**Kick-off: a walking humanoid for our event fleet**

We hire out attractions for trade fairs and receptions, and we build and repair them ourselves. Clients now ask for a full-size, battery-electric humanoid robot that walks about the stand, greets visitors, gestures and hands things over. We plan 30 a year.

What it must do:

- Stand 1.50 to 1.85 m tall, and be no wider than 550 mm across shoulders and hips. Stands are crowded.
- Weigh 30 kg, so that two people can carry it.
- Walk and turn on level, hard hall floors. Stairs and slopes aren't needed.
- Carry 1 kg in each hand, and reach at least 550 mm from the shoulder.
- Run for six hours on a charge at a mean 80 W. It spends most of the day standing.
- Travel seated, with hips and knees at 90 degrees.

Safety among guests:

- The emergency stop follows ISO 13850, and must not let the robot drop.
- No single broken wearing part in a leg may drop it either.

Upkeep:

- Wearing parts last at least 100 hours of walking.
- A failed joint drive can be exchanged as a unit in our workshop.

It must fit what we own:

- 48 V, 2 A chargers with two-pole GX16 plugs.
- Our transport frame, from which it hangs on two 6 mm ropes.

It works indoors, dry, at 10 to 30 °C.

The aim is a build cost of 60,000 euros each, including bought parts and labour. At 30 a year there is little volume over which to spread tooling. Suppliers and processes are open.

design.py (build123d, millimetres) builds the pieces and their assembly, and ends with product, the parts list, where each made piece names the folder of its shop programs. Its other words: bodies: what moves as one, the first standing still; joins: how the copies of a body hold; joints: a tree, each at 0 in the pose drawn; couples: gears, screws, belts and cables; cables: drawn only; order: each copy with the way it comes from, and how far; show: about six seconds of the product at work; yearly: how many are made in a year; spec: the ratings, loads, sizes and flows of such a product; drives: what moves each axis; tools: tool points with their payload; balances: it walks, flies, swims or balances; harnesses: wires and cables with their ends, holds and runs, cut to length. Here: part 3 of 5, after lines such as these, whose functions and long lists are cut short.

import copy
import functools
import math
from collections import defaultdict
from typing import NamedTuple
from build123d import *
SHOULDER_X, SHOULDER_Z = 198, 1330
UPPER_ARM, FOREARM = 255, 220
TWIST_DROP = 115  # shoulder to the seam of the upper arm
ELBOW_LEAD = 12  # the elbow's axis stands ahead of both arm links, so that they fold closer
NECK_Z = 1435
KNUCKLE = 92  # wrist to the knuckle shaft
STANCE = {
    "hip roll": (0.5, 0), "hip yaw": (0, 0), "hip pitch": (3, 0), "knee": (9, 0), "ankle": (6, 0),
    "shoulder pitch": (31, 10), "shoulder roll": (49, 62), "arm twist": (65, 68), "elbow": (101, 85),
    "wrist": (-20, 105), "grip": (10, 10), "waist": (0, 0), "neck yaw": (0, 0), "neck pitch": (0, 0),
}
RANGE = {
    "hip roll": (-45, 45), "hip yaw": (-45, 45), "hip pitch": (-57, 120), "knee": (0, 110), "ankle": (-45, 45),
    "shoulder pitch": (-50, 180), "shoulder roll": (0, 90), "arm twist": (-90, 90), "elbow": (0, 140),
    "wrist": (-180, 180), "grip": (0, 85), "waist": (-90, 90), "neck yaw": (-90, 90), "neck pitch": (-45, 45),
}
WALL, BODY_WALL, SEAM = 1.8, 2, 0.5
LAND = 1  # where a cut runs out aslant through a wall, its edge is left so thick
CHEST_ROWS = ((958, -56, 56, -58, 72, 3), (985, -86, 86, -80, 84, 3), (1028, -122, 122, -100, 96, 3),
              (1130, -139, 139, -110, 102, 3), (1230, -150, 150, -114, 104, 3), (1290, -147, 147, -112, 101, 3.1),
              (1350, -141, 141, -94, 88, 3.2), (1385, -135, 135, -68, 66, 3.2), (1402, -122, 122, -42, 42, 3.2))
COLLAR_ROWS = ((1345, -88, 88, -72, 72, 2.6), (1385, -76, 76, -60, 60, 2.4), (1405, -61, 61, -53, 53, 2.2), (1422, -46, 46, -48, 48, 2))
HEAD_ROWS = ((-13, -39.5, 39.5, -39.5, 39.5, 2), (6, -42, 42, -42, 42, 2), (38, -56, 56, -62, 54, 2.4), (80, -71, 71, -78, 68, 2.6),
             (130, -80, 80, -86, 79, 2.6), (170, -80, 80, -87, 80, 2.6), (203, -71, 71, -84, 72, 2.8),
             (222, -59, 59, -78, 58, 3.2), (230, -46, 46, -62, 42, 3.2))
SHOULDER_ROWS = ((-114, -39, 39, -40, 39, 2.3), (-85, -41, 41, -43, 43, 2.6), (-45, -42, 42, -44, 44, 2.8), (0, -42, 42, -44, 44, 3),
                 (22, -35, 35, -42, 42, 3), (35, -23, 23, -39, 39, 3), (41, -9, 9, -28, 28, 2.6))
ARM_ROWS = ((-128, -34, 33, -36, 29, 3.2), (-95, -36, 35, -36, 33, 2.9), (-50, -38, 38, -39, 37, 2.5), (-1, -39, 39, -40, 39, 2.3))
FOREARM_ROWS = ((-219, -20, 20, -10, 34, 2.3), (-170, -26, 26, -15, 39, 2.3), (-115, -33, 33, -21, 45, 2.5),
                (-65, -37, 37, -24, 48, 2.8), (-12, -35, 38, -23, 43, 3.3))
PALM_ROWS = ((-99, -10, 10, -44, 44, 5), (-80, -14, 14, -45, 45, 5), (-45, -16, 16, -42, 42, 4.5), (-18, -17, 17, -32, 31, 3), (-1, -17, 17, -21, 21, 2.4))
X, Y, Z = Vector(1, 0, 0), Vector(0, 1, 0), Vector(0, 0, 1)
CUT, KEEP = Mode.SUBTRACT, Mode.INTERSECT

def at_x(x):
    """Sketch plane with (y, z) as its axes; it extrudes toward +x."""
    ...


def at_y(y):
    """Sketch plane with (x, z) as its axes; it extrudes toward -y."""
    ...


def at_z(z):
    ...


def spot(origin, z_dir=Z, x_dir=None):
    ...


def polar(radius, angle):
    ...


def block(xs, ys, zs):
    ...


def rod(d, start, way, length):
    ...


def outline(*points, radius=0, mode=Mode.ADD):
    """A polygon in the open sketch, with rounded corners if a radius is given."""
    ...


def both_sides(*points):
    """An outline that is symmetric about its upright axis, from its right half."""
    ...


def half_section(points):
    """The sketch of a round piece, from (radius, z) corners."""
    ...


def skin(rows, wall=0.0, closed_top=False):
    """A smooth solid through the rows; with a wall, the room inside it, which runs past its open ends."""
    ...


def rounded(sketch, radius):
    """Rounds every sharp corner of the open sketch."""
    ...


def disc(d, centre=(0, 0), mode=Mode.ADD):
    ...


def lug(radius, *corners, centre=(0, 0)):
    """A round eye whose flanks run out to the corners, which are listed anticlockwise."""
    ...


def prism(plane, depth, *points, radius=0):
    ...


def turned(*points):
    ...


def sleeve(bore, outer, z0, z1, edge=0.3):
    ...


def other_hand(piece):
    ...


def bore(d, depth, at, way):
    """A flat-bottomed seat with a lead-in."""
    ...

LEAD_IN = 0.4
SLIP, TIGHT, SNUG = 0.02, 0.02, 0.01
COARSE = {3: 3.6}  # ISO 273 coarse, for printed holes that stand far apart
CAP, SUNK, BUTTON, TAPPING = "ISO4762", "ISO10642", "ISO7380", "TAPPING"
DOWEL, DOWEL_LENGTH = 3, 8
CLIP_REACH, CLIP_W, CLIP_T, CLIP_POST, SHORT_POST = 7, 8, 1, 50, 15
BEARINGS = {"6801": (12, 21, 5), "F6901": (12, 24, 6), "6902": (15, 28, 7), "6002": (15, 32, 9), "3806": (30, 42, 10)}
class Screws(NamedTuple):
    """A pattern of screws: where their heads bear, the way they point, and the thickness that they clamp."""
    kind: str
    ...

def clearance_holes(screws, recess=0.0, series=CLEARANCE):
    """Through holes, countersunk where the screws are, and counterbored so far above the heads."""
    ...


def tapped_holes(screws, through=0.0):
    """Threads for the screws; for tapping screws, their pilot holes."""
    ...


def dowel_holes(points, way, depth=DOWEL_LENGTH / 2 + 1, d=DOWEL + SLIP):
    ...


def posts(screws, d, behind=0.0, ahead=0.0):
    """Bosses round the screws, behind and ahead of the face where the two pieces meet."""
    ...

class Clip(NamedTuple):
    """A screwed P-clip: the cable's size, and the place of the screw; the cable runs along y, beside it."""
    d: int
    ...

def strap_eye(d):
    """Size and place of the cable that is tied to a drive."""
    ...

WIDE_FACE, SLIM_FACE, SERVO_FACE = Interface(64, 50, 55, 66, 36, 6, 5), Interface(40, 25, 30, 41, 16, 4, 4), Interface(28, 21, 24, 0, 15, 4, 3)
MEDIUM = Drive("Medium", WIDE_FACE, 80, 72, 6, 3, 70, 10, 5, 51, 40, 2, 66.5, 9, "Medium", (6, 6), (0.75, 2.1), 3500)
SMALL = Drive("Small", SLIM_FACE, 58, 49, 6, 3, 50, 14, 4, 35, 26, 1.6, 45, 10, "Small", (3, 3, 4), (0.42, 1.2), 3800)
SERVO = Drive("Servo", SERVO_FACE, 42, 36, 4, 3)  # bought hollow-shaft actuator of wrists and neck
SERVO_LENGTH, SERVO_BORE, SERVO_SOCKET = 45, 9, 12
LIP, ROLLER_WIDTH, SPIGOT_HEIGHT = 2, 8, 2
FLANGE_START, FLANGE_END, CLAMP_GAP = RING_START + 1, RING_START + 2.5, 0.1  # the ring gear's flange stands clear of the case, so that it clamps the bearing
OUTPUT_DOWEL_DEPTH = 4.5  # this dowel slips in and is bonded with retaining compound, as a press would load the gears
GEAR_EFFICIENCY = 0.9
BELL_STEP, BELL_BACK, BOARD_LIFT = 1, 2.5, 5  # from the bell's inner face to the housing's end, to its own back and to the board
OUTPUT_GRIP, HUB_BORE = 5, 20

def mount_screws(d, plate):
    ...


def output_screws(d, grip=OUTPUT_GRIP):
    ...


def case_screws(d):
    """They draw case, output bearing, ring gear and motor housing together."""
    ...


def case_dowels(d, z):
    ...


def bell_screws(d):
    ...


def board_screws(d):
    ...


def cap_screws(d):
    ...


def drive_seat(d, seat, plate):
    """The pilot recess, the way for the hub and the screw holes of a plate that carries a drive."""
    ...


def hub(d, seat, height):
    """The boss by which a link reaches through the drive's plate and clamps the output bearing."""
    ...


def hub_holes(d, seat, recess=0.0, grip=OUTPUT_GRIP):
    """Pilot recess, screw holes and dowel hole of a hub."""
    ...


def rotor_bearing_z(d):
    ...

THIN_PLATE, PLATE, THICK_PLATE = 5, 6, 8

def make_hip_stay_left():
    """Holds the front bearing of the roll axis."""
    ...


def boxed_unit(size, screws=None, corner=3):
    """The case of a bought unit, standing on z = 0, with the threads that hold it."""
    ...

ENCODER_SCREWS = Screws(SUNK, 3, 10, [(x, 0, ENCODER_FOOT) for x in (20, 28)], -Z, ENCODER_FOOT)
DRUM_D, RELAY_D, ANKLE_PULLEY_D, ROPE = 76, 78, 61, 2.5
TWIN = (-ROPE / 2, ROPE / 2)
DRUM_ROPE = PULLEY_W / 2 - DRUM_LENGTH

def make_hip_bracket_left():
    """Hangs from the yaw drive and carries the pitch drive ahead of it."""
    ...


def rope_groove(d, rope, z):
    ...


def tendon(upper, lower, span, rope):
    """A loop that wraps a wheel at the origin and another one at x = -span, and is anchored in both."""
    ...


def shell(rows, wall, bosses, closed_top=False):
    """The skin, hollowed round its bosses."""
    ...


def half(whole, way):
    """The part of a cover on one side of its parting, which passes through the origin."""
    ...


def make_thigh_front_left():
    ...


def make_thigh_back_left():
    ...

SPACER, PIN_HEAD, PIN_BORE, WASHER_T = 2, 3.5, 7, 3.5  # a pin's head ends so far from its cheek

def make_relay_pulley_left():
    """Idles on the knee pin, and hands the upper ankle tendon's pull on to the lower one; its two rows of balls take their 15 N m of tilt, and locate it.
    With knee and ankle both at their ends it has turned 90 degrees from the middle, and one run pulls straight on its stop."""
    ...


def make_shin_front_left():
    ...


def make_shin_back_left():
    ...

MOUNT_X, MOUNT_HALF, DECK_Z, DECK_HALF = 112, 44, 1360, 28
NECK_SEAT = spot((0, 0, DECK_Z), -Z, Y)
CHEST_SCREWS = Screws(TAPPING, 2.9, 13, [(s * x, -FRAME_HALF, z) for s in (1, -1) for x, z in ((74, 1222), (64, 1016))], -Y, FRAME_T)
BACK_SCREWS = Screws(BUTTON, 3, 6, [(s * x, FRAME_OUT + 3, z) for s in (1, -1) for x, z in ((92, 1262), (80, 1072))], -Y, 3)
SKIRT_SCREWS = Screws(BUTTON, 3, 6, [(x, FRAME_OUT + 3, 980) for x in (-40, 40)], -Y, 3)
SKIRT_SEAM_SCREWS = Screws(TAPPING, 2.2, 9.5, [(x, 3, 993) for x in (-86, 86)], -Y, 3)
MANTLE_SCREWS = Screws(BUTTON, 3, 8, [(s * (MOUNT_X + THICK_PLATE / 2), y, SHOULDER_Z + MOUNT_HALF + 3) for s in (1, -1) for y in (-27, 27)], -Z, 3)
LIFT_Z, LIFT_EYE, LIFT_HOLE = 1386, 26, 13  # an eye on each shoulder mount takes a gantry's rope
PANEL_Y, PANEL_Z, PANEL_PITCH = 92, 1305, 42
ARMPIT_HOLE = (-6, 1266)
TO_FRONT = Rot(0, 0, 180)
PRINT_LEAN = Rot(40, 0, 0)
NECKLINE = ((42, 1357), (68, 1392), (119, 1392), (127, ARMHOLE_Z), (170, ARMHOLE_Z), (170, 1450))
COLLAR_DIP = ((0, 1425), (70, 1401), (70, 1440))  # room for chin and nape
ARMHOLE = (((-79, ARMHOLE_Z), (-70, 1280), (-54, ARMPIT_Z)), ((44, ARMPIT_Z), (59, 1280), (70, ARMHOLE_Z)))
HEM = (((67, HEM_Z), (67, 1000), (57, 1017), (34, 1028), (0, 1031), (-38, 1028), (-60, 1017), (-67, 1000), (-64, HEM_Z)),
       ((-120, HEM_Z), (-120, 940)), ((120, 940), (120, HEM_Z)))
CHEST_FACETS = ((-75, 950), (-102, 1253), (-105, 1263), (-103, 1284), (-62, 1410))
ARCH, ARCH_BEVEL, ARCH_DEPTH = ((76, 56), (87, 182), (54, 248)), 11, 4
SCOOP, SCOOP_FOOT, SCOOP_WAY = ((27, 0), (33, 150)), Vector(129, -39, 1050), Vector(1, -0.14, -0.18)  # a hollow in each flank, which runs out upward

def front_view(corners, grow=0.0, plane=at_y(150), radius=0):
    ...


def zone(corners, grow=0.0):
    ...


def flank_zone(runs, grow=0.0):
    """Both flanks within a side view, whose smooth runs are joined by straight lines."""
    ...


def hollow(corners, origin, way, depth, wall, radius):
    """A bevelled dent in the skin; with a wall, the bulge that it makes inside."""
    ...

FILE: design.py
@functools.cache
def chest_form(wall):
    """The chest with its facets, the sunken arch over the belly and the scoops in its flanks; with a wall, the room inside."""
    (y0, z0), (y1, z1) = CHEST_FACETS[:2]
    arch = hollow(ARCH, (0, y0, z0), Vector(0, z0 - z1, y1 - y0), ARCH_DEPTH, wall, 26)
    scoop = hollow(SCOOP, SCOOP_FOOT, SCOOP_WAY, 2 * ARCH_DEPTH, wall, 20)
    facets = prism(at_x(-160), 320, *((y + wall, z) for y, z in CHEST_FACETS), (-150, 1410), (-150, 950))
    wide, high = PANEL_PITCH + 20 + wall, 22 + wall
    panel = prism(at_y(PANEL_Y - wall), -30, *both_sides((wide, PANEL_Z - high), (wide, PANEL_Z + high)), radius=12)
    return skin(CHEST_ROWS, wall, bool(wall)).cut(facets).cut(arch, panel, scoop, scoop.mirror(Plane.YZ))


def chest_shell(region, bosses):
    add(chest_form(0))
    add(chest_form(BODY_WALL).cut(*bosses), mode=CUT)
    add(region, mode=KEEP)


def vest_zone(side):
    return block((-160, 160), sorted((side * SEAM / 2, side * 140)), (950, 1420)).cut(zone(NECKLINE, SEAM), flank_zone(ARMHOLE, SEAM), flank_zone(HEM, SEAM))


def aslant(piece):
    """Leant over, as chest and back fit the printer."""
    with BuildPart() as leaning:
        add(PRINT_LEAN * piece)
    return leaning.part


def make_chest():
    with BuildPart() as chest:
        chest_shell(vest_zone(-1), posts(CHEST_SCREWS, 9, ahead=80))
        tapped_holes(CHEST_SCREWS)
    return aslant(chest.part)


def make_back():
    with BuildPart() as back:
        chest_shell(vest_zone(1), posts(BACK_SCREWS, 11, behind=80))
        clearance_holes(BACK_SCREWS, recess=80, series=COARSE)
        with BuildSketch(at_y(120)):
            with Locations((0, PANEL_Z)), GridLocations(PANEL_PITCH, 0, 3, 1):
                Circle(8.25)
            with Locations((0, 1225), (0, 1065)), GridLocations(12, 0, 9, 1):
                SlotOverall(44, 4, rotation=90)  # vents
        extrude(amount=40, mode=CUT)
    return aslant(back.part)


def skirt(side):
    screws = SKIRT_SCREWS if side > 0 else SKIRT_SCREWS.moved(TO_FRONT)
    with BuildPart() as piece:
        chest_shell(flank_zone(HEM) & block((-160, 160), sorted((side * SEAM / 10, side * 140)), (900, 1100)),
                    posts(screws, 10, behind=60) + posts(SKIRT_SEAM_SCREWS, 8, 60, 60))
        clearance_holes(screws, recess=60)
        clearance_holes(SKIRT_SEAM_SCREWS, recess=60)
        tapped_holes(SKIRT_SEAM_SCREWS)
    return piece.part


def make_skirt_front():
    return skirt(-1)


def make_skirt_back():
    return skirt(1)


@functools.cache
def mantle_shell():
    """Collar, shoulder tops and armhole panels; its halves close round neck, shoulders and the arms' cables."""
    with BuildPart() as mantle:
        add(chest_form(0))
        add(skin(COLLAR_ROWS))
        add(chest_form(BODY_WALL).cut(*posts(MANTLE_SCREWS, 10, behind=40)), mode=CUT)
        add(skin(COLLAR_ROWS, WALL), mode=CUT)
        add(zone(NECKLINE) + flank_zone(ARMHOLE), mode=KEEP)
        add(prism(at_x(-70), 140, *both_sides(*COLLAR_DIP)), mode=CUT)
        add(posts(MANTLE_SCREWS, 10, behind=20))
        with BuildSketch(at_x(-170)):
            disc(WIDE_FACE.hub + 3, (0, SHOULDER_Z))
            disc(16, ARMPIT_HOLE)
        extrude(amount=340, mode=CUT)
        with BuildSketch(at_z(SHOULDER_Z + MOUNT_HALF)), GridLocations(2 * MOUNT_X + 2, 0, 2, 1):
            RectangleRounded(30, LIFT_EYE + 4, 6)  # the lifting eyes lie sunk in these openings
        extrude(amount=40, mode=CUT)
        clearance_holes(MANTLE_SCREWS, recess=40)
    return mantle.part


def make_mantle_front():
    return half(mantle_shell(), -Y)


def make_mantle_back():
    return half(mantle_shell(), Y)


# ---------------------------------------------------------------- neck and head; origin where the neck's axes cross
NECK_HUB = Pos(0, 0, -NECK_Z) * NECK_SEAT
NOD_X, POST_HALF, SERVO_EYE, NECK_GRIP = 22, 8, 22.5, THICK_PLATE + 1 + PLATE
NOD_SEAT = spot((NOD_X, 0, 0), -X, Z)
NECK_CLIP = Clip(4, spot((NOD_X, 0, -45), -X, -Z))  # the nod servo's cable comes to it in a loop round the neck's axis
SENSOR_BUNDLE, NECK_BAR = 5.2, spot((NOD_X, 4, -37), -X, Z)  # the sensors' cable is tied to a post between the neck's two axes
HEAD_TIE = (-63, 7, 85)  # and to a slotted fin in the head
CROSSBAR, SADDLE = (26, 34), ((-18, 18), (-14, 14), (23, 45))  # both halves of the head close round the crossbar
FACE_OPENING, FACE_CORNER = ((37, 42), (54, 85), (58, 154)), 13
SENSOR_DECK, BRACKET_T, LIDAR_SIZE, LIDAR_DOME, CAMERA_SIZE = 188, 2, (65, 65, 39), 20, (90, 25, 25)
CAMERA_SEAT, CAMERA_WINDOW = spot((0, -50, SENSOR_DECK - 17), -Y, X), (82, 14)  # the window passes its 87 x 58 degrees
LIDAR_SEAT = spot((0, 0, SENSOR_DECK), -Z, X)
BRACKET_BACK, BRACKET_HALF, BRACKET_DROP, BRACKET_RISE = 42, 30, 24, 18
LIDAR_SCREWS = Screws(BUTTON, 3, 6, [(x, y, -BRACKET_T) for x in (-24, 24) for y in (-18, 18)], Z, BRACKET_T)
CAMERA_SCREWS = Screws(BUTTON, 3, 5, [(x, 0, -BRACKET_T) for x in (-22.5, 22.5)], Z, BRACKET_T)
BRACKET_SCREWS = Screws(TAPPING, 2.9, 9.5, [(x, BRACKET_BACK - BRACKET_T, SENSOR_DECK + 13) for x in (-14, 14)], Y, BRACKET_T)
HEAD_MOUNT = Screws(BUTTON, 3, 10, [(x, POST_HALF + 4, sum(CROSSBAR) / 2) for x in (-14, 14)], -Y, 4)
HEAD_SCREWS = Screws(TAPPING, 2.9, 13, [(s * x, 4, z) for s in (1, -1) for x, z in ((38, 29), (58, 205))], -Y, 4)


def make_neck_post():
    foot = NECK_HUB.position.Z + THICK_PLATE + 1
    with BuildPart() as post:
        with BuildSketch(at_z(foot)):
            lug(SERVO_FACE.hub / 2, (NOD_X, -POST_HALF), (NOD_X, POST_HALF))
        extrude(amount=PLATE)
        with BuildSketch(at_x(NOD_X)) as side:
            outline(*both_sides((POST_HALF, foot), (POST_HALF, 0)))
            Circle(SERVO_EYE)
            fillet([v for v in side.vertices() if foot < v.Y < -1], 7)
        extrude(amount=THIN_PLATE)
        hub(SERVO, NECK_HUB, THICK_PLATE + 1)
        hub_holes(SERVO, NECK_HUB, grip=NECK_GRIP)
        add(rod(SERVO_BORE - 0.2, NECK_HUB.position, Z, 20), mode=CUT)
        drive_seat(SERVO, NOD_SEAT, THIN_PLATE)
        for seat in (NECK_CLIP.seat, NECK_BAR):
            tapped_holes(NECK_CLIP._replace(seat=seat).screw, through=THIN_PLATE)
    return post.part


def make_neck_grommet():
    return sleeve(SERVO_BORE - 1, SERVO_BORE, 0, NECK_GRIP + 1.5, 0.1)


def make_head_bracket():
    inner = NOD_X + THIN_PLATE + 1
    with BuildPart() as bracket:
        with BuildSketch(at_x(inner)):
            lug(SERVO_FACE.hub / 2 + 1, (POST_HALF, CROSSBAR[1]), (-POST_HALF, CROSSBAR[1]))
        extrude(amount=4)
        add(block((-20, inner), (-POST_HALF, POST_HALF), CROSSBAR))
        hub(SERVO, NOD_SEAT, THIN_PLATE + 1)
        hub_holes(SERVO, NOD_SEAT, recess=8)
        tapped_holes(HEAD_MOUNT)
    return bracket.part

@functools.cache
def head_shell():
    tunnel, liner = (Solid.extrude(front_view(FACE_OPENING, grow, radius=FACE_CORNER), -300 * Y) for grow in (0, WALL))
    brow = [prism(at_x(-100), 200, (wall - 80, 150), (wall - 74, 240), (-120, 240), (-120, 150)) for wall in (0, BODY_WALL)]
    fin = Pos(HEAD_TIE) * block((-12, 2), (0, 3), (-7, 7)).cut(block((-4.5, -2), (0, 3), (-3, 3)))
    with BuildPart() as head:
        add(skin(HEAD_ROWS).cut(tunnel).cut(brow[0]))
        room = skin(HEAD_ROWS, BODY_WALL, True).cut(liner).cut(brow[1])
        add(room.cut(*posts(HEAD_SCREWS, 9, 90, 14), *posts(HEAD_MOUNT, 10, 70), *posts(BRACKET_SCREWS, 8, ahead=40),
                     *(block((x - 1.5, x + 1.5), (-14, 0), (z, z + 30)) for x, _, z in HEAD_SCREWS.points), block(*SADDLE), fin), mode=CUT)
        add(block((-25, 25), (-POST_HALF - 0.3, POST_HALF), (CROSSBAR[0] - 0.15, CROSSBAR[1] + 0.15)), mode=CUT)
        with BuildSketch(at_z(FACE_OPENING[-1][1] - 1)):
            RectangleRounded(LIDAR_SIZE[0] + 1, LIDAR_SIZE[1] + 1, 6)  # the lidar's whole dome hangs in the face opening, and looks out fore and aft
        extrude(amount=6, mode=CUT)
        with BuildSketch(Plane(CAMERA_SEAT)):
            RectangleRounded(*CAMERA_WINDOW, 5)
        extrude(amount=60, mode=CUT)
        clearance_holes(HEAD_SCREWS, recess=90)
        clearance_holes(HEAD_MOUNT, recess=70)
        tapped_holes(HEAD_SCREWS)
        tapped_holes(BRACKET_SCREWS)
    return head.part


def make_head_front():
    return half(head_shell(), -Y)


def make_head_back():
    return half(head_shell(), Y)


def make_sensor_bracket():
    """A Z of sheet: the camera on its front leg, the lidar under its deck."""
    front, t, z = CAMERA_SEAT.position.Y, BRACKET_T, SENSOR_DECK
    with BuildPart() as bracket:
        with BuildSketch(at_x(-BRACKET_HALF)) as side:
            outline((front, z - BRACKET_DROP), (front + t, z - BRACKET_DROP), (front + t, z), (BRACKET_BACK, z), (BRACKET_BACK, z + BRACKET_RISE),
                    (BRACKET_BACK - t, z + BRACKET_RISE), (BRACKET_BACK - t, z + t), (front, z + t))
            for radius, corners in ((t, ((front + t, z), (BRACKET_BACK - t, z + t))), (2 * t, ((front, z + t), (BRACKET_BACK, z)))):
                fillet([side.vertices().sort_by_distance(c)[0] for c in corners], radius)
        extrude(amount=2 * BRACKET_HALF)
        for screws in (LIDAR_SCREWS.moved(LIDAR_SEAT), CAMERA_SCREWS.moved(CAMERA_SEAT), BRACKET_SCREWS):
            clearance_holes(screws)
    return bracket.part


def make_lidar():
    with BuildPart() as lidar:
        add(boxed_unit(LIDAR_SIZE, LIDAR_SCREWS, corner=6))
        with Locations((0, 0, LIDAR_SIZE[2] + 3)):
            Sphere(LIDAR_DOME)
    return lidar.part


def make_depth_camera():
    return boxed_unit(CAMERA_SIZE, CAMERA_SCREWS, corner=12)


# ---------------------------------------------------------------- shoulder; origin where its three axes cross
YOKE_IN, YOKE_OUT, YOKE_EYE, YOKE_T = -50, -43.5, 17, 7
ROLL_FACE, TWIST_FACE, BLOCK_HALF = -30, -89, 24
BLOCK_BACK, YOKE_REAR = -ROLL_FACE, 37  # the stay's and the rear cheek's inner faces
YOKE_BACK = ROLL_FACE - THIN_PLATE - 1
YOKE_HUB = spot((MOUNT_X - SHOULDER_X, 0, 0), -X, -Y)
ARM_ROLL_SEAT = spot((0, ROLL_FACE, 0), Y, X)
TWIST_SEAT = spot((0, 0, TWIST_FACE), Z, polar(1, 150))
SHOULDER_STAY_SCREWS = Screws(SUNK, 3, 10, [(x, BLOCK_BACK + THIN_PLATE, TWIST_FACE - PLATE / 2) for x in (-18, 0, 18)], -Y, THIN_PLATE)
YOKE_SCREWS = Screws(BUTTON, 3, 12, [((YOKE_IN + YOKE_OUT) / 2, YOKE_REAR + PLATE, z) for z in (-7, 0, 7)], -Y, PLATE)
YOKE_DOWELS = [((YOKE_IN + YOKE_OUT) / 2, YOKE_REAR, z) for z in (-13.5, 13.5)]
ARM_TIE = (-39.6, 29, -32)  # the arm's cable is tied to a bridge in the cover here
SHOULDER_COVER_MOUNT = Screws(BUTTON, 3, 6, [(x, ROLL_FACE - THIN_PLATE - 2, -72) for x in (-13, 13)], Y, 2)
SHOULDER_COVER_SCREWS = Screws(TAPPING, 2.2, 9.5, [(s * x, 3, z) for s in (1, -1) for x, z in ((36, -66), (34.5, -104))], -Y, 3)


def make_shoulder_yoke():
    """Turns with the pitch drive, and reaches round the front of the shoulder to the roll drive's output."""
    reach = YOKE_OUT - YOKE_HUB.position.X
    with BuildPart() as yoke:
        with BuildSketch(at_x(YOKE_IN)):
            lug(WIDE_FACE.hub / 2, (YOKE_BACK - YOKE_T, YOKE_EYE), (YOKE_BACK - YOKE_T, -YOKE_EYE))
            lug(WIDE_FACE.hub / 2, (YOKE_REAR, -YOKE_EYE), (YOKE_REAR, YOKE_EYE))
        extrude(amount=YOKE_OUT - YOKE_IN)
        with BuildSketch(at_y(YOKE_BACK)):
            lug(YOKE_EYE, (YOKE_OUT, YOKE_EYE), (YOKE_OUT, -YOKE_EYE))
        extrude(amount=YOKE_T)
        hub(MEDIUM, YOKE_HUB, YOKE_IN - YOKE_HUB.position.X)
        hub(SMALL, ARM_ROLL_SEAT, THIN_PLATE + 1)
        add(rod(48, (YOKE_OUT, 0, 0), -X, reach - OUTPUT_GRIP), mode=CUT)
        hub_holes(MEDIUM, YOKE_HUB)
        hub_holes(SMALL, ARM_ROLL_SEAT, recess=10)
        tapped_holes(YOKE_SCREWS)
        dowel_holes(YOKE_DOWELS, -Y, d=DOWEL - SNUG)
    return yoke.part


def make_yoke_cheek():
    """Makes a fork of the yoke, so that the pitch torque crosses the roll axis as two radial forces, 57 apart."""
    with BuildPart() as cheek:
        with BuildSketch(at_y(YOKE_REAR + PLATE)):
            lug(YOKE_EYE, (YOKE_IN, YOKE_EYE), (YOKE_IN, -YOKE_EYE))
            outline((-38, -10), (-13, -10), (-13, 10), (-38, 10), radius=7, mode=CUT)
        extrude(amount=PLATE)
        bore(BEARINGS["F6901"][0], PLATE, (0, YOKE_REAR + PLATE, 0), -Y)
        clearance_holes(YOKE_SCREWS)
        dowel_holes(YOKE_DOWELS, Y, PLATE)
    return cheek.part


def make_shoulder_pin():
    """Pressed into the cheek up to its head; the bearing floats on its end."""
    d, _, width = BEARINGS["F6901"]
    seat, journal, tip = d / 2 + TIGHT, (d - SLIP) / 2, PLATE + width + 1
    return turned((0, -1), (seat + 1.5, -1), (seat + 1.5, 0), (seat, 0), (seat, PLATE - 0.5), (journal, PLATE), (journal, tip - LEAD_IN),
                  (journal - LEAD_IN, tip), (0, tip))


def make_shoulder_block():
    """An angle that holds the roll drive and, under it, the twist drive. With the stay it is a stirrup, whose legs pull and push."""
    low = TWIST_FACE - PLATE
    with BuildPart() as angle:
        with BuildSketch(at_y(ROLL_FACE)):
            lug(SMALL.outer / 2, (-BLOCK_HALF, low + 15), (-BLOCK_HALF, low), (BLOCK_HALF, low), (BLOCK_HALF, low + 15))
        extrude(amount=THIN_PLATE)
        with BuildSketch(at_z(low)):
            lug(SMALL.outer / 2, (-BLOCK_HALF, ROLL_FACE), (BLOCK_HALF, ROLL_FACE))
            lug(SMALL.outer / 2, (BLOCK_HALF - 1, BLOCK_BACK), (1 - BLOCK_HALF, BLOCK_BACK))
        extrude(amount=PLATE)
        drive_seat(SMALL, ARM_ROLL_SEAT, THIN_PLATE)
        drive_seat(SMALL, TWIST_SEAT, PLATE)
        tapped_holes(SHOULDER_COVER_MOUNT, through=THIN_PLATE)
        tapped_holes(SHOULDER_STAY_SCREWS)
    return angle.part


def make_shoulder_stay():
    """Hangs the block's rear edge from the roll axis; its screws are tightened last, when the pin has lined it up."""
    half_width, low = BLOCK_HALF - 1.5, TWIST_FACE - PLATE - 1.5
    with BuildPart() as stay:
        with BuildSketch(at_y(BLOCK_BACK + THIN_PLATE)) as face:
            lug(YOKE_EYE - 1, (-half_width, low), (half_width, low))
            rounded(face, 3)
            outline(*both_sides((16, low + 12), (11, -19)), radius=7, mode=CUT)
        extrude(amount=THIN_PLATE)
        bore(BEARINGS["F6901"][1] - SNUG, THIN_PLATE, (0, BLOCK_BACK + THIN_PLATE, 0), -Y)
        clearance_holes(SHOULDER_STAY_SCREWS)
    return stay.part


@functools.cache
def shoulder_cover():
    with BuildPart() as cover:
        shell(SHOULDER_ROWS, WALL, posts(SHOULDER_COVER_SCREWS, 7, 50, 50) + posts(SHOULDER_COVER_MOUNT, 10, 20), closed_top=True)
        sweep = YOKE_EYE + 1.5
        for s in (1, -1):  # the yoke's two arms swing in these
            add(prism(at_y(s * (YOKE_BACK + 1.5)), s * 20, (sweep, -sweep), (sweep, 80), (-80, 80), (-80, -sweep), radius=sweep - 0.5), mode=CUT)
        add(prism(at_x(-50), 28, (8, -24), (32, -24), (32, 13), (8, 13), radius=6), mode=CUT)  # way in for the arm's cable
        add([block((-50, -22), (y - 1, y + 1), (ARM_TIE[2] - 2.5, ARM_TIE[2] + 2.5)) for y in (ARM_TIE[1] - 4.5, ARM_TIE[1] + 2.5)], mode=CUT)
        add([rod(3.5, at, Y, 20) for at in SHOULDER_STAY_SCREWS.points], mode=CUT)  # a key reaches the stay's screws through these
        clearance_holes(SHOULDER_COVER_MOUNT, recess=20)
        clearance_holes(SHOULDER_COVER_SCREWS, recess=50)
        tapped_holes(SHOULDER_COVER_SCREWS)
    return cover.part


@functools.cache
def make_shoulder_front_left():
    """It lies behind the yoke: to change it, the arm comes off at the cheek, the roll hub and one plug."""
    return half(shoulder_cover(), -Y)


@functools.cache
def make_shoulder_back_left():
    return half(shoulder_cover(), Y)


# ---------------------------------------------------------------- upper arm; origin on the twist axis, at the seam
ELBOW_FACE, ELBOW_Z, SPAR_IN, SPAR_HALF, SPAR_FLARE = 22, TWIST_DROP - UPPER_ARM, 15, 12, 33
LINK_OUT, TWIST_GRIP = ELBOW_FACE + THIN_PLATE, PLATE + 1 + THICK_PLATE
TWIST_HUB = spot((0, 0, TWIST_FACE + TWIST_DROP), Z, X)
ELBOW_SEAT = spot((ELBOW_FACE, -ELBOW_LEAD, ELBOW_Z), -X, -Z)
ARM_COVER_MOUNT = Screws(BUTTON, 3, 8, [(LINK_OUT + 4, 0, z) for z in (-22, -90)], -X, 4)
ARM_COVER_SCREWS = Screws(TAPPING, 2.2, 9.5, [(-3, y, z) for y, z in ((-32, -22), (31, -22), (-28, -72), (28, -72))], X, 3)


@functools.cache
def make_arm_spar_left():
    top = TWIST_HUB.position.Z - PLATE - 1
    with BuildPart() as spar:
        with BuildSketch(at_x(ELBOW_FACE)) as side:
            outline((-SPAR_FLARE, ELBOW_Z), (SPAR_HALF, ELBOW_Z), (SPAR_HALF, top), (-SPAR_HALF, top), (-SPAR_HALF, -60))
            disc(SMALL.outer, (-ELBOW_LEAD, ELBOW_Z))
            fillet([v for v in side.vertices() if ELBOW_Z + 1 < v.Y < 0], 10)
        extrude(amount=THIN_PLATE)
        add(block((SPAR_IN, ELBOW_FACE), (-SPAR_HALF, SPAR_HALF), (ELBOW_Z + 40, top)))
        with BuildSketch(at_z(top)):
            lug(SLIM_FACE.hub / 2, (SPAR_IN, -SPAR_HALF), (SPAR_IN, SPAR_HALF))
        extrude(amount=-THICK_PLATE)
        with BuildSketch(at_x(SPAR_IN)), Locations((0, -56)):
            SlotOverall(40, 14, rotation=90)
        extrude(amount=LINK_OUT - SPAR_IN, mode=CUT)
        hub(SMALL, TWIST_HUB, PLATE + 1)
        hub_holes(SMALL, TWIST_HUB, grip=TWIST_GRIP)
        drive_seat(SMALL, ELBOW_SEAT, THIN_PLATE)
        tapped_holes(ARM_COVER_MOUNT)
    return spar.part


def elbow_opening(rows, y, z, up):
    """Room for the elbow drive, and the scoop in front in which the arm folds; its bevel ends in a land."""
    add(rod(SMALL.outer + 4, (-60, y, z), X, 120), mode=CUT)
    reach, rise = polar(130, RANGE["elbow"][1] / 2 + 0.5)
    add(prism(at_x(-60), 120, (y, z), (y - reach, z + up * rise), (y - 80, z)), mode=CUT)
    scoop = Plane((0, y, z), x_dir=(0, -reach, up * rise), z_dir=(0, rise, up * reach))
    mouth = skin(rows, WALL) & scoop * Pos(SMALL.outer / 2 + 50, 0, LAND) * Face.make_rect(100, 100)
    add(Solid.extrude(Pos(scoop.z_dir * LAND) * mouth.face(), scoop.z_dir * -3 * LAND), mode=CUT)


def limb_cover(rows, mount, screws, opening, notch):
    with BuildPart() as cover:
        shell(rows, WALL, posts(screws, 7, 50, 50) + posts(mount, 10, 20))
        elbow_opening(rows, *opening)
        add(notch, mode=CUT)
        clearance_holes(mount, recess=20)
        clearance_holes(screws, recess=50)
        tapped_holes(screws)
    return cover.part


@functools.cache
def arm_cover():
    plug_way = Pos(0, -ELBOW_LEAD, ELBOW_Z) * prism(at_x(-50), 26, *both_sides((13, 0), (13, 40)), radius=6)
    return limb_cover(ARM_ROWS, ARM_COVER_MOUNT, ARM_COVER_SCREWS, (-ELBOW_LEAD, ELBOW_Z, 1), plug_way)


@functools.cache
def make_arm_inner_left():
    return half(arm_cover(), -X)


@functools.cache
def make_arm_outer_left():
    return half(arm_cover(), X)


# ---------------------------------------------------------------- forearm; origin on the elbow axis
WRIST_FACE, FOREARM_HALF, FLARE, CRANK, SOCKET_DEPTH, PEG_D = -115, 13, 16.5, (-50, -36), 22, 10
ELBOW_HUB = spot((ELBOW_FACE, 0, 0), -X, -Y)
WRIST_SEAT = spot((0, ELBOW_LEAD, WRIST_FACE), Z, X)
FOREARM_CLIP = Clip(4, spot((ELBOW_FACE, ELBOW_LEAD, CRANK[0] + 6), -X, Z))
WRIST_CLIP = Clip(4, spot((ELBOW_FACE, ELBOW_LEAD + CLIP_REACH, CRANK[0] - 4), -X, -Y))  # on a post, it holds the hand's cable over the servo's bore
FOREARM_COVER_MOUNT = Screws(BUTTON, 3, 8, [(LINK_OUT + 4, ELBOW_LEAD, z) for z in (-60, -90)], -X, 4)
FOREARM_COVER_SCREWS = Screws(TAPPING, 2.2, 9.5, [(-3, ELBOW_LEAD + s * y, z) for s in (1, -1) for y, z in ((28, -82), (18.5, -182))], X, 3)


@functools.cache
def make_forearm_spar_left():
    ys, low = (ELBOW_LEAD - FOREARM_HALF, ELBOW_LEAD + FOREARM_HALF), WRIST_FACE - THIN_PLATE
    with BuildPart() as spar:
        with BuildSketch(at_x(LINK_OUT + 1)):
            lug(YOKE_EYE + 2, (ys[0], CRANK[0]), (ys[1], CRANK[0]))
        extrude(amount=THIN_PLATE)
        add(block((ELBOW_FACE, LINK_OUT + 1), ys, CRANK))
        with BuildSketch(at_x(ELBOW_FACE)) as side, Locations((ELBOW_LEAD, 0)):
            outline(*both_sides((FLARE, low), (FLARE, low + 17), (FOREARM_HALF, low + 34), (FOREARM_HALF, CRANK[0])))
            fillet([v for v in side.vertices() if low + 1 < v.Y < CRANK[0] - 1], 20)
        extrude(amount=THIN_PLATE)
        with BuildSketch(at_z(low)), Locations((0, ELBOW_LEAD)):
            lug(SERVO_EYE, (ELBOW_FACE, -FLARE), (ELBOW_FACE, FLARE))
        extrude(amount=THIN_PLATE)
        hub(SMALL, ELBOW_HUB, THIN_PLATE + 1)
        hub_holes(SMALL, ELBOW_HUB, recess=10)
        bore(SERVO_FACE.spigot + SLIP, THIN_PLATE, (0, ELBOW_LEAD, low), Z)
        clearance_holes(mount_screws(SERVO, THIN_PLATE).moved(WRIST_SEAT))
        tapped_holes(FOREARM_COVER_MOUNT, through=THIN_PLATE)
        tapped_holes(FOREARM_CLIP.screw, through=2 * THIN_PLATE + 1)
        tapped_holes(WRIST_CLIP.screw, through=THIN_PLATE)
    return spar.part


def make_wrist_shaft():
    """A tube from the wrist servo into the palm; the hand's wires run inside it."""
    big, end = SERVO_FACE.hub / 2, -FOREARM - WRIST_FACE - SOCKET_DEPTH
    with BuildPart() as shaft:
        revolve(half_section([(SERVO_BORE / 2, LIP), (big, LIP), (big, end + LEAD_IN), (big - LEAD_IN, end), (big - 1.25, end), (big - 1.25, -OUTPUT_GRIP),
                              (SERVO_BORE / 2, -OUTPUT_GRIP)]), Axis.Z)
        hub_holes(SERVO, Location())
        add(rod(PEG_D + 0.2, (-20, 0, end + SOCKET_DEPTH / 2), X, 40), mode=CUT)
    return shaft.part


@functools.cache
def forearm_cover():
    cable_way = prism(at_x(-50), 26, (-16, -46), (70, -46), (70, 10), (-16, 10), radius=8)
    return limb_cover(FOREARM_ROWS, FOREARM_COVER_MOUNT, FOREARM_COVER_SCREWS, (0, 0, -1), cable_way)


@functools.cache
def make_forearm_inner_left():
    return half(forearm_cover(), -X)


@functools.cache
def make_forearm_outer_left():
    return half(forearm_cover(), X)


# ---------------------------------------------------------------- hand; origin at the wrist, the palm toward -x
FINGER_PITCH, FINGER_W, KNUCKLE_D = 22, 13, 16
# The fingers' middle joints and the grip's drive
ROOT_LENGTH, MIDDLE_R, TONGUE_W, FINGER_PIN = 35, 7.2, 5, 12
FINGERS = {"Inner finger": (44, 3), "Outer finger": (35, 10)}  # length beyond the middle joint, and degrees of spread
DIGITS = (("middle finger", "ring finger"), ("index finger", "little finger"))
CURL_D, CURL_CORD, CURL_WAY = 10, 1, 1.6  # a cord crosses from the knuckle to the middle joint, so that both bend alike
CURL_LEAN = math.degrees(math.asin(CURL_D / ROOT_LENGTH))
CURL_ANCHORS = [(x, 0, KNUCKLE_D / 2 + 1) for x in (-2, -5.5)]  # from each knuckle, the holes in the palm behind which its ends are knotted
SHAFT_SIDE, SHAFT_LENGTH, JOURNAL_D, SERVO_SHAFT = 5, 79, 10, 6
GRIP_Z, SPOOL_D, KNUCKLE_PULLEY_D, CORD, SPOOL_W = -62, 10, 15, 1.2, 5
KNOT_HOLE, KEY_PLAY = 2.4, 0.05
BETWEEN_FINGERS = FINGER_PITCH - FINGER_W - 0.4
GRIP_SERVO = ((-10, 10), (4, 30), (-72, -32))
REGULATOR = ((-6, 6), (-31, -10), (-74, -48))
HAND_TIE, TIE_LUG = (0, -2, -28), ((-4.6, -2.1), (-5, 1), (-33, -22.5))  # the hand's cable is tied to a lug under the wrist shaft
HAND_SCREWS = Screws(TAPPING, 2.2, 9.5, [(3, s * y, z) for s in (1, -1) for y, z in ((20, -16), (37, -76))], -X, 3)
THUMB_SEAT = spot((-17.5, -24, -30), -X, (0, 1, -0.4))  # it lies across the heel of the hand, where the fingertips close on it
THUMB_SCREW = Screws(TAPPING, 2.9, 13, [(0, 0, 5)], -Z, 5)
ALONG_KNUCKLES = spot((0, 0, 0), Y, Z)


def square_bar(play, length):
    with BuildPart() as bar:
        Box(SHAFT_SIDE + play, length, SHAFT_SIDE + play)
    return bar.part


def thumb_key(play):
    """A rib on the palm's boss keeps the thumb from turning on its screw."""
    return grown(((-5, 5), (-2.5, 2.5), (0, 1.5)), play)


def grown(box, by):
    return block(*((low - by, high + by) for low, high in box))


@functools.cache
def hand_shell():
    thumb = THUMB_SCREW.moved(THUMB_SEAT)
    ribs = [block((-30, 30), ys, zs) for ys, zs in (((-60, 60), (-SOCKET_DEPTH - 2, 5)), ((-60, 60), (-110, -80)), ((2.8, 32), (-74, -54)), ((10, 32), (-36, -30)),
                                                  ((-33, -8), (-76, -46)))]
    with BuildPart() as hand:
        shell(PALM_ROWS, WALL, ribs + posts(HAND_SCREWS, 7, 30, 30))
        add([*posts(thumb, 12, ahead=13), THUMB_SEAT * thumb_key(0)])
        add(rod(SERVO_FACE.hub + 0.04, (0, 0, 1), -Z, SOCKET_DEPTH + 1), mode=CUT)
        add(rod(16, (0, 0, 0), -Z, SOCKET_DEPTH + 3), mode=CUT)
        add([block(*TIE_LUG), block((-16, TIE_LUG[0][0]), TIE_LUG[1], (TIE_LUG[2][0], TIE_LUG[2][0] + 2.5))])
        add([rod(PEG_D, (s * 10, 0, -SOCKET_DEPTH / 2), s * X, 3) for s in (1, -1)])
        add([grown(GRIP_SERVO, 0.2), grown(REGULATOR, 0.2)], mode=CUT)
        add([rod(SERVO_SHAFT + 1, (0, 0, GRIP_Z), Y, 5), block((-3.8, 3.8), REGULATOR[1], (-50, -45))], mode=CUT)  # for the servo's shaft and the plugs
        add([rod(CURL_WAY, (x, (k - 1.5) * FINGER_PITCH, z - KNUCKLE), Z, 4) for x, _, z in CURL_ANCHORS for k in range(4)], mode=CUT)
        add(rod(JOURNAL_D + 0.4, (0, -1.5 * FINGER_PITCH, -KNUCKLE), Y, 3 * FINGER_PITCH), mode=CUT)
        with Locations((0, 0, -KNUCKLE)):
            with GridLocations(0, FINGER_PITCH, 1, 4):
                Box(40, FINGER_W + 0.6, KNUCKLE_D + 2, mode=CUT)
            with Locations((0, 0, 3)):
                Box(KNUCKLE_PULLEY_D + 3.5, BETWEEN_FINGERS + 0.8, 24, mode=CUT)
        clearance_holes(HAND_SCREWS, recess=30)
        tapped_holes(HAND_SCREWS)
        clearance_holes(thumb)
        tapped_holes(thumb)
    return hand.part


@functools.cache
def make_palm_left():
    return half(hand_shell(), -X)


@functools.cache
def make_hand_back_left():
    return half(hand_shell(), X)


def phalanges(start, ways, lengths, radii):
    """Tapering bones, each ending in a round joint."""
    for way, length, root, tip in zip(ways, lengths, radii, radii[1:]):
        add(Solid.make_cone(root - 0.4, tip - 0.5, length, Plane(origin=start, z_dir=way)))
        start += way.normalized() * length
        add(Solid.make_sphere(tip, Plane(origin=start, z_dir=way)))


def curl_groove(outer):
    add(ALONG_KNUCKLES * sleeve(CURL_D - CURL_CORD, outer, -CURL_WAY / 2, CURL_WAY / 2), mode=CUT)


def curl_run(side):
    """Where the cord leaves the knuckle on the back (1) or the palm's side (-1), and where it meets the middle joint."""
    x, z = polar(CURL_D / 2, CURL_LEAN)
    return Vector(side * x, 0, -z), Vector(-side * x, 0, z - ROOT_LENGTH)


def make_finger_root():
    """Keyed to the knuckle shaft, with a journal on one side and a fork at the middle joint."""
    middle = Vector(0, 0, -ROOT_LENGTH)
    with BuildPart() as root:
        add(rod(KNUCKLE_D, -Y * FINGER_W / 2, Y, FINGER_W))
        add(rod(JOURNAL_D, (0, 0, 0), Y, (FINGER_W + BETWEEN_FINGERS) / 2))
        add(rod(2 * MIDDLE_R - 2, (0, 0, 0), -Z, ROOT_LENGTH))
        add(Solid.make_sphere(MIDDLE_R, Plane(origin=middle, z_dir=Y)))
        add(rod(2 * MIDDLE_R + 3.2, middle - Y * (TONGUE_W / 2 + 0.25), Y, TONGUE_W + 0.5), mode=CUT)
        add(rod(DOWEL - 2 * TIGHT, middle - Y * FINGER_W, Y, 2 * FINGER_W), mode=CUT)
        add(square_bar(0.2, 30), mode=CUT)
        curl_groove(KNUCKLE_D + 1)
        with BuildSketch(Plane.XZ):
            for start, end in map(curl_run, (1, -1)):
                SlotCenterPoint((0, -ROOT_LENGTH / 2), (0.75 * start.X, 0.875 * start.Z + 0.125 * end.Z), 2)
        extrude(amount=1, both=True, mode=CUT)
    return root.part


def make_finger_pin():
    """It is 3.4 across before it is driven, and so grips a printed hole."""
    with BuildPart() as pin:
        add(sleeve(DOWEL - 1.2, DOWEL, 0, FINGER_PIN, 0.2))
        add(block((0, DOWEL), (-0.18, 0.18), (0, FINGER_PIN)), mode=CUT)
    return pin.part


def finger(length, spread):
    """The two outer bones; origin on the middle joint."""
    ways = [Vector(-math.tan(math.radians(curl)), math.tan(math.radians(spread)), -1) for curl in (0, 18)]
    with BuildPart() as digit:
        phalanges(Vector(), ways, [share * length for share in (0.55, 0.45)], (6.6, 6.6, 5.6))
        add([rod(2 * MIDDLE_R + 1.2, s * Y * TONGUE_W / 2, s * Y, FINGER_W) for s in (1, -1)], mode=CUT)
        add(rod(2 * MIDDLE_R - 0.6, -Y * TONGUE_W / 2, Y, TONGUE_W))
        add(rod(DOWEL + 0.2, -Y * TONGUE_W, Y, 2 * TONGUE_W), mode=CUT)
        curl_groove(2 * MIDDLE_R + 0.4)
        add(rod(2, (0, -TONGUE_W, -CURL_D / 2), Y, 2 * TONGUE_W), mode=CUT)  # the cord is knotted through this hole
    return digit.part


@functools.cache
def make_inner_finger_left():
    return finger(*FINGERS["Inner finger"])


@functools.cache
def make_outer_finger_left():
    return finger(*FINGERS["Outer finger"])


def make_thumb():
    with BuildPart() as thumb:
        add(rod(19, (0, 0, 0), Z, 13))
        fillet(thumb.edges().sort_by(Axis.Z)[-1], 2)
        phalanges(Vector(0, 0, 6.2), (X, Vector(1, 0.15, 0.1)), (28, 20), (6, 6.6, 5.8))
        add(thumb_key(0.15), mode=CUT)
        clearance_holes(THUMB_SCREW, recess=10)
    return thumb.part


def make_knuckle_shaft():
    return square_bar(0, SHAFT_LENGTH)


def cord_wheel(d, width, angle):
    add(rod(d + 2 * CORD, (0, 0, -width / 2), Z, width))
    rope_groove(d, CORD, 0)
    add(rod(KNOT_HOLE, (*polar(d / 2 - CORD, angle), -width / 2), Z, width), mode=CUT)  # both strands are knotted through this hole


def make_knuckle_pulley():
    with BuildPart() as pulley:
        cord_wheel(KNUCKLE_PULLEY_D, BETWEEN_FINGERS, 180)
        add(ALONG_KNUCKLES.inverse() * square_bar(KEY_PLAY, 20), mode=CUT)
    return pulley.part


def make_grip_cord():
    return tendon(SPOOL_D, KNUCKLE_PULLEY_D, KNUCKLE + GRIP_Z, CORD)


def make_grip_servo_case():
    with BuildPart() as case:
        add(block(*GRIP_SERVO))
        add(rod(SERVO_SHAFT + 0.1, (0, 0, GRIP_Z), Y, 12), mode=CUT)
    return case.part


def make_grip_servo_output():
    with BuildPart() as output:
        cord_wheel(SPOOL_D, SPOOL_W, 0)
        add(rod(SERVO_SHAFT, (0, 0, SPOOL_W / 2), Z, 9.4))
    return output.part


def make_hand_regulator():
    with BuildPart() as regulator:
        add(block(*REGULATOR))
    return regulator.part


# ---------------------------------------------------------------- right-hand pieces
def make_hip_stay_right():
    return other_hand(make_hip_stay_left())


def make_hip_bracket_right():
    return other_hand(make_hip_bracket_left())


def make_thigh_front_right():
    return other_hand(make_thigh_front_left())


def make_thigh_back_right():
    return other_hand(make_thigh_back_left())


def make_relay_pulley_right():
    return other_hand(make_relay_pulley_left())


def make_shin_front_right():
    return other_hand(make_shin_front_left())


def make_shin_back_right():
    return other_hand(make_shin_back_left())


def make_shoulder_front_right():
    return other_hand(make_shoulder_front_left())


def make_shoulder_back_right():
    return other_hand(make_shoulder_back_left())


def make_arm_spar_right():
    return other_hand(make_arm_spar_left())


def make_arm_inner_right():
    return other_hand(make_arm_inner_left())


def make_arm_outer_right():
    return other_hand(make_arm_outer_left())


def make_forearm_spar_right():
    return other_hand(make_forearm_spar_left())


def make_forearm_inner_right():
    return other_hand(make_forearm_inner_left())


def make_forearm_outer_right():
    return other_hand(make_forearm_outer_left())


def make_palm_right():
    return other_hand(make_palm_left())


def make_hand_back_right():
    return other_hand(make_hand_back_left())


def make_inner_finger_right():
    return other_hand(make_inner_finger_left())


def make_outer_finger_right():
    return other_hand(make_outer_finger_left())


# ---------------------------------------------------------------- links, and the bench on which they are put together
PLACES, BODIES = defaultdict(list), defaultdict(list)
JOINTS, JOINS, BELTS, COUPLES, CORDS, DRIVES, TOOLS = [], [], [], [], [], [], []
SCREW_SIZES, UNITS, SHELLS, LINKS, CLIPS = {}, {}, {}, {}, {}
SCREW_NAMES = {CAP: "Cap screw", SUNK: "Countersunk screw", BUTTON: "Button screw", TAPPING: "Tapping screw"}


def listed(vector, digits=4):
    return [round(v, digits) + 0.0 for v in vector]


class Link:
    """What moves as one. Places are given for the left side, about the link's origin; side -1 mirrors them."""

    def __init__(self, name, origin, side=1, pose=Location()):
        self.name, self.origin, self.side, self.pose = name, Vector(origin), side, pose
        LINKS[name] = self

    def mirrored(self, v):
        return Vector(self.side * Vector(v).X, Vector(v).Y, Vector(v).Z)

    def point(self, p):
        return (self.pose * Pos(self.mirrored(self.origin + Vector(p)))).position

    def way(self, v):
        return (self.point(v) - self.point((0, 0, 0))).normalized()

    def place(self, where=Location(), handed=False):
        """On the right, a shared piece is turned half round; a handed one is already mirrored."""
        plane = Plane(where)
        return spot(self.point(plane.origin), self.way(plane.z_dir), self.way(plane.x_dir) * (self.side if handed else 1))

    def axis(self, joint, name, origin, way, side=None, follower=False):
        """The next link, on a driven hinge through its origin, or on one of its own name that follows this joint."""
        prefix = {1: "left ", -1: "right ", None: ""}[side]
        side = side or 1
        at, about, angle = Vector(side * origin[0], *origin[1:]), (way.X, side * way.Y, side * way.Z), STANCE[joint][side < 0]
        link = Link(prefix + name, origin, side, self.pose * Pos(at) * Location((0, 0, 0), about, angle) * Pos(-at))
        link.joint, link.about = link.name if follower else prefix + joint, link.way(way) * side
        JOINTS.append({"name": link.joint, "type": "hinge", "on": self.name, "moves": link.name, "at": listed(link.point((0, 0, 0))),
                       "axis": listed(link.about, 7), "range": [end - angle for end in RANGE[joint]]})
        return link

    def wheel(self, name, at, about):
        """A rotor, drum or idler that turns on this link."""
        link = Link(name, self.origin, self.side, self.pose)
        link.joint, link.about = name, about
        JOINTS.append({"name": name, "type": "hinge", "on": self.name, "moves": name, "at": listed(at), "axis": listed(about, 7)})
        return link

    def on_side(self, side):
        """The same body, for placing the pieces of its other side."""
        twin = copy.copy(self)
        twin.side = side
        return twin


def new_copy(piece, link, place):
    PLACES[piece].append(place)
    BODIES[link.name].append(name := f"{piece}-{len(PLACES[piece])}")
    return name


def copy_on(link, piece):
    return next(name for name in BODIES[link.name] if name.startswith(piece))

class Bench:
    """The steps of one sub-assembly. Each piece names the way it comes from."""

    def __init__(self, name):
        self.name, self.steps = name, []

    def step(self, copies, way, travel):
        self.steps.append({"put": copies, "from": listed(way, 7), "travel": travel} if self.steps else {"put": copies})

    def put(self, piece, link, where=Location(), way=Z, travel=60, join=None, handed=False):
        name = new_copy(piece, link, link.place(where, handed))
        self.step([name], link.way(way), travel)
        if join:
            JOINS.append([name, *join])
        return name

    def put_handed(self, piece, link, way=Z, travel=60, where=Location()):
        return self.put(f"{piece} {'left' if link.side > 0 else 'right'}", link, where, way, travel, handed=True)

    def take(self, other, way, travel=60):
        self.steps.append({"group": other.name, "steps": other.steps})
        self.step(["@" + other.name], way, travel)

    def screw(self, screws, link, frame=None, beside=None):
        """beside: the way from which they are brought over their holes, where there is no room behind them."""
        name = f"{SCREW_NAMES[screws.kind]} {'' if screws.kind == TAPPING else 'M'}{screws.m}x{screws.length}"
        SCREW_SIZES[name] = screws[:3]
        placed = screws.moved(frame) if frame else screws._replace(points=[link.point(p) for p in screws.points], way=link.way(screws.way))
        names, travel = [new_copy(name, link, spot(p, -placed.way)) for p in placed.points], screws.length + 5
        if beside is None:
            self.step(names, -placed.way, travel)
        else:
            self.steps.append({"put": names, "path": [listed(-placed.way * travel), listed(link.way(beside) * 60)]})

    def dowel(self, link, points, way, into, join="press", depth=DOWEL_LENGTH / 2):
        """Dowels that stand out of a face which looks that way."""
        names = [new_copy("Dowel", link, link.place(spot(Vector(p) - way * depth, way))) for p in points]
        JOINS.extend([name, into, join] for name in names)
        self.step(names, link.way(way), DOWEL_LENGTH)

    def bearing(self, number, outer_link, inner_link, place, way, seat):
        outer, inner = new_copy(f"Bearing {number} outer", outer_link, place), new_copy(f"Bearing {number} inner", inner_link, place)
        self.step([outer, inner], way, 15)
        JOINS.append([outer, seat, "press"])
        return inner

    def post(self, cable, clip, link, way, length=CLIP_POST):
        """A clip on a post, which is brought to its hole that way."""
        name = new_copy("Clip post" if length == CLIP_POST else "Short clip post", link, link.place(clip.seat))
        self.steps.append({"put": [name], "path": [listed(link.way(Plane(clip.seat).z_dir) * 8), listed(link.way(way) * 100)]})
        self.clip(cable, clip._replace(seat=clip.seat * Pos(0, 0, length)), link)

    def clip(self, cable, clip, link):
        seat = Plane(clip.seat)
        name = self.put(f"Cable clip {clip.d}", link, clip.seat, seat.z_dir, 10)
        self.screw(clip.screw, link)
        CLIPS[cable] = {"by": name, "at": listed(link.point(seat.from_local_coords((CLIP_REACH, 0, clip.d / 2 + CLIP_T)))), "along": listed(link.way(seat.y_dir))}

    def strap(self, cable, d, joint, link, angle, z):
        """Ties a cable to the side of a drive."""
        place = UNITS[joint][1] * Rot(0, 0, angle) * Pos(0, 0, z)
        name = new_copy(f"{d.name} strap", link, place)
        self.steps.append({"put": [name], "in_place": "tied"})
        JOINS.append([name, SHELLS[joint][0], "tie"])
        CLIPS[cable] = {"by": name, "at": listed((place * Pos(strap_eye(d)[1])).position), "along": listed(Plane(place).z_dir)}

    def thread(self, *copies):
        self.steps.extend({"put": [name], "in_place": "threaded"} for name in copies)

    def drive(self, d, fixed, seat, plate, turning, output, joint=None, gain=1.0, reverse=False, board="Driver board"):
        """Builds a drive aside and screws it to its plate. seat: its place on the fixed link; output: the place of its flange on the turning one.
        reverse: the housing is on the outer link, and turns about its own output."""
        hinge = fixed if reverse else turning
        joint = joint or hinge.joint
        frame, flange, aside = fixed.place(seat), turning.place(output), Bench(joint + " drive")
        back = Plane(frame).z_dir

        def fit(piece, link, bench=aside, way=back, join=None, z=0.0):
            name = new_copy(piece, link, frame * Pos(0, 0, z))
            bench.step([name], way, 60)
            if join:
                JOINS.append([name, *join])
            return name

        if d is SERVO:
            unit, carrier = new_copy("Servo case", fixed, frame), new_copy("Servo output", turning, flange)
            self.step([unit, carrier], back, 10)
            SHELLS[joint] = (unit,)
            DRIVES.append({"joint": joint, "by": [unit, carrier], "rated": 2.5, "peak": 7, "speed": 530})
        else:
            spin = fixed.wheel(joint + " rotor", frame.position, -hinge.about if reverse else hinge.about)
            rollers = "Wide" if d.face is WIDE_FACE else "Slim"
            housing = fit(f"{d.name} housing", fixed)
            stator = fit(f"{d.name} stator", fixed, join=(housing, "glue"))
            core = Bench(joint + " end bell")
            bell = fit(f"{d.name} end bell", fixed, core)
            races = [core.bearing("6801", fixed, spin, frame * Pos(0, 0, rotor_bearing_z(d) + k * BEARINGS["6801"][2]), -back, bell) for k in (1, 0)]
            aside.take(core, back)
            aside.screw(bell_screws(d), fixed, frame)
            cup = Bench(joint + " rotor cup")
            spindle = fit(f"{d.name} rotor hub", spin, cup)
            rotor = fit(f"{d.name} rotor", spin, cup, join=(spindle, "glue"))
            aside.take(cup, -back)
            gearhead = Bench(joint + " gearhead")
            case = fit(f"{d.name} bearing case", fixed, gearhead)
            pins = [new_copy("Dowel", fixed, frame * Pos(at)) for at in case_dowels(d, FLANGE_END - CLAMP_GAP - DOWEL_LENGTH)]
            gearhead.step(pins, back, DOWEL_LENGTH)
            outer, inner = new_copy(f"{rollers} roller bearing outer", fixed, frame), new_copy(f"{rollers} roller bearing inner", turning, frame)
            gearhead.step([outer, inner], back, 15)
            ring, carrier, sun = (new_copy(f"{d.gears} reducer {part}", link, at) for part, link, at in
                                  (("ring", fixed, frame), ("carrier", turning, flange), ("sun", spin, frame)))
            gearhead.step([ring, carrier, sun], back, 15)
            aside.take(gearhead, -back)
            aside.screw(case_screws(d), fixed, frame)
            pointer = Bench(joint + " encoder shaft")
            shaft = fit("Encoder shaft", turning, pointer, join=(carrier, "glue"), z=d.magnet)
            holder = fit("Magnet cup", turning, pointer, join=(shaft, "glue"), z=d.magnet)
            fit("Encoder magnet", turning, pointer, join=(holder, "glue"), z=d.magnet)
            aside.take(pointer, back)
            fit("Heat pad", fixed, join=(bell, "glue"), z=d.bell + BELL_BACK)
            unit = fit(board, fixed, join=(stator, "solder"), z=d.board)
            aside.screw(board_screws(d), fixed, frame)
            SHELLS[joint] = housing, fit(f"{d.name} cap", fixed)
            aside.screw(cap_screws(d), fixed, frame)
            JOINS.extend([a, b, "press"] for a, b in ((outer, case), (inner, carrier), *((pin, case) for pin in pins), *((race, spindle) for race in races)))
            COUPLES.append({"follows": spin.joint, "drive": hinge.joint, "ratio": d.ratio, "between": [sun, carrier], "unit": True})
            rated, peak = (math.floor(t * d.ratio * gain * GEAR_EFFICIENCY) for t in d.torque)
            DRIVES.append({"joint": joint, "by": [stator, rotor], "rated": rated, "peak": peak, "speed": math.floor(6 * d.rpm / d.ratio / gain)})
            self.take(aside, back)
        UNITS[joint] = (unit, frame)
        self.screw(mount_screws(d, plate), fixed, frame)
        self.dowel(turning, [(output * Pos(d.face.circle / 2, 0, 0)).position], -Plane(output).z_dir, carrier, "glue", OUTPUT_DOWEL_DEPTH)

    def screw_hub(self, d, link, output, grip=OUTPUT_GRIP):
        self.screw(output_screws(d, grip), link, link.place(output))

    def stop(self, wheel, link, seat, d, z, angle):
        """Lays a tendon's stop in its notch while the wheel is open; retaining compound keeps it there until the rope is set."""
        place = seat * Rot(0, 0, angle) * Pos(d / 2, 0, z)
        self.put("Tendon stop", link, place, Plane(place).x_dir, 10, join=(wheel, "glue"))

    def drum(self, d, link, seat, way):
        aside = Bench(link.name)
        drum = aside.put("Tendon drum", link, seat)
        aside.stop(drum, link, seat, DRUM_D, DRUM_ROPE, 0)
        self.take(aside, link.way(way))
        self.screw_hub(d, link, seat)
        return drum

    def pivot_encoder(self, link, seat, turning, pin):
        way, place = Plane(seat).z_dir, link.place(seat)
        magnet = new_copy("Pivot magnet", turning, place * Pos(0, 0, PIN_HEAD))
        self.step([magnet], link.way(way), 10)
        JOINS.append([magnet, pin, "glue"])
        self.put("Pivot encoder", link, seat, way, 15)
        self.screw(ENCODER_SCREWS, link, place)

    def tendon(self, piece, link, where, upper, lower, span, rise, turn):
        """Reeves a tendon's two ropes side by side from their wheels through the closed leg, and joins them.
        Its two turnbuckles pass each other at the rise above the lower wheel, when the upper wheel's turn is nil."""
        ropes = [new_copy(piece, link, link.place(where * Pos(0, 0, offset))) for offset in TWIN]
        self.steps += [{"put": ropes[:1], "in_place": "threaded"}, {"put": (parts := ropes[1:]), "in_place": "threaded"}]
        lean = math.degrees(math.asin((upper - lower) / 2 / span))
        for side in (1, -1):
            along = rise - span - side * math.radians(turn) * upper / 2
            parts.append(new_copy("Turnbuckle", link, link.place(where * Rot(0, 0, side * lean) * spot((along, side * upper / 2, 0), X, Z))))
            JOINS.extend([parts[-1], rope, "crimp"] for rope in ropes)
        return ropes[0]
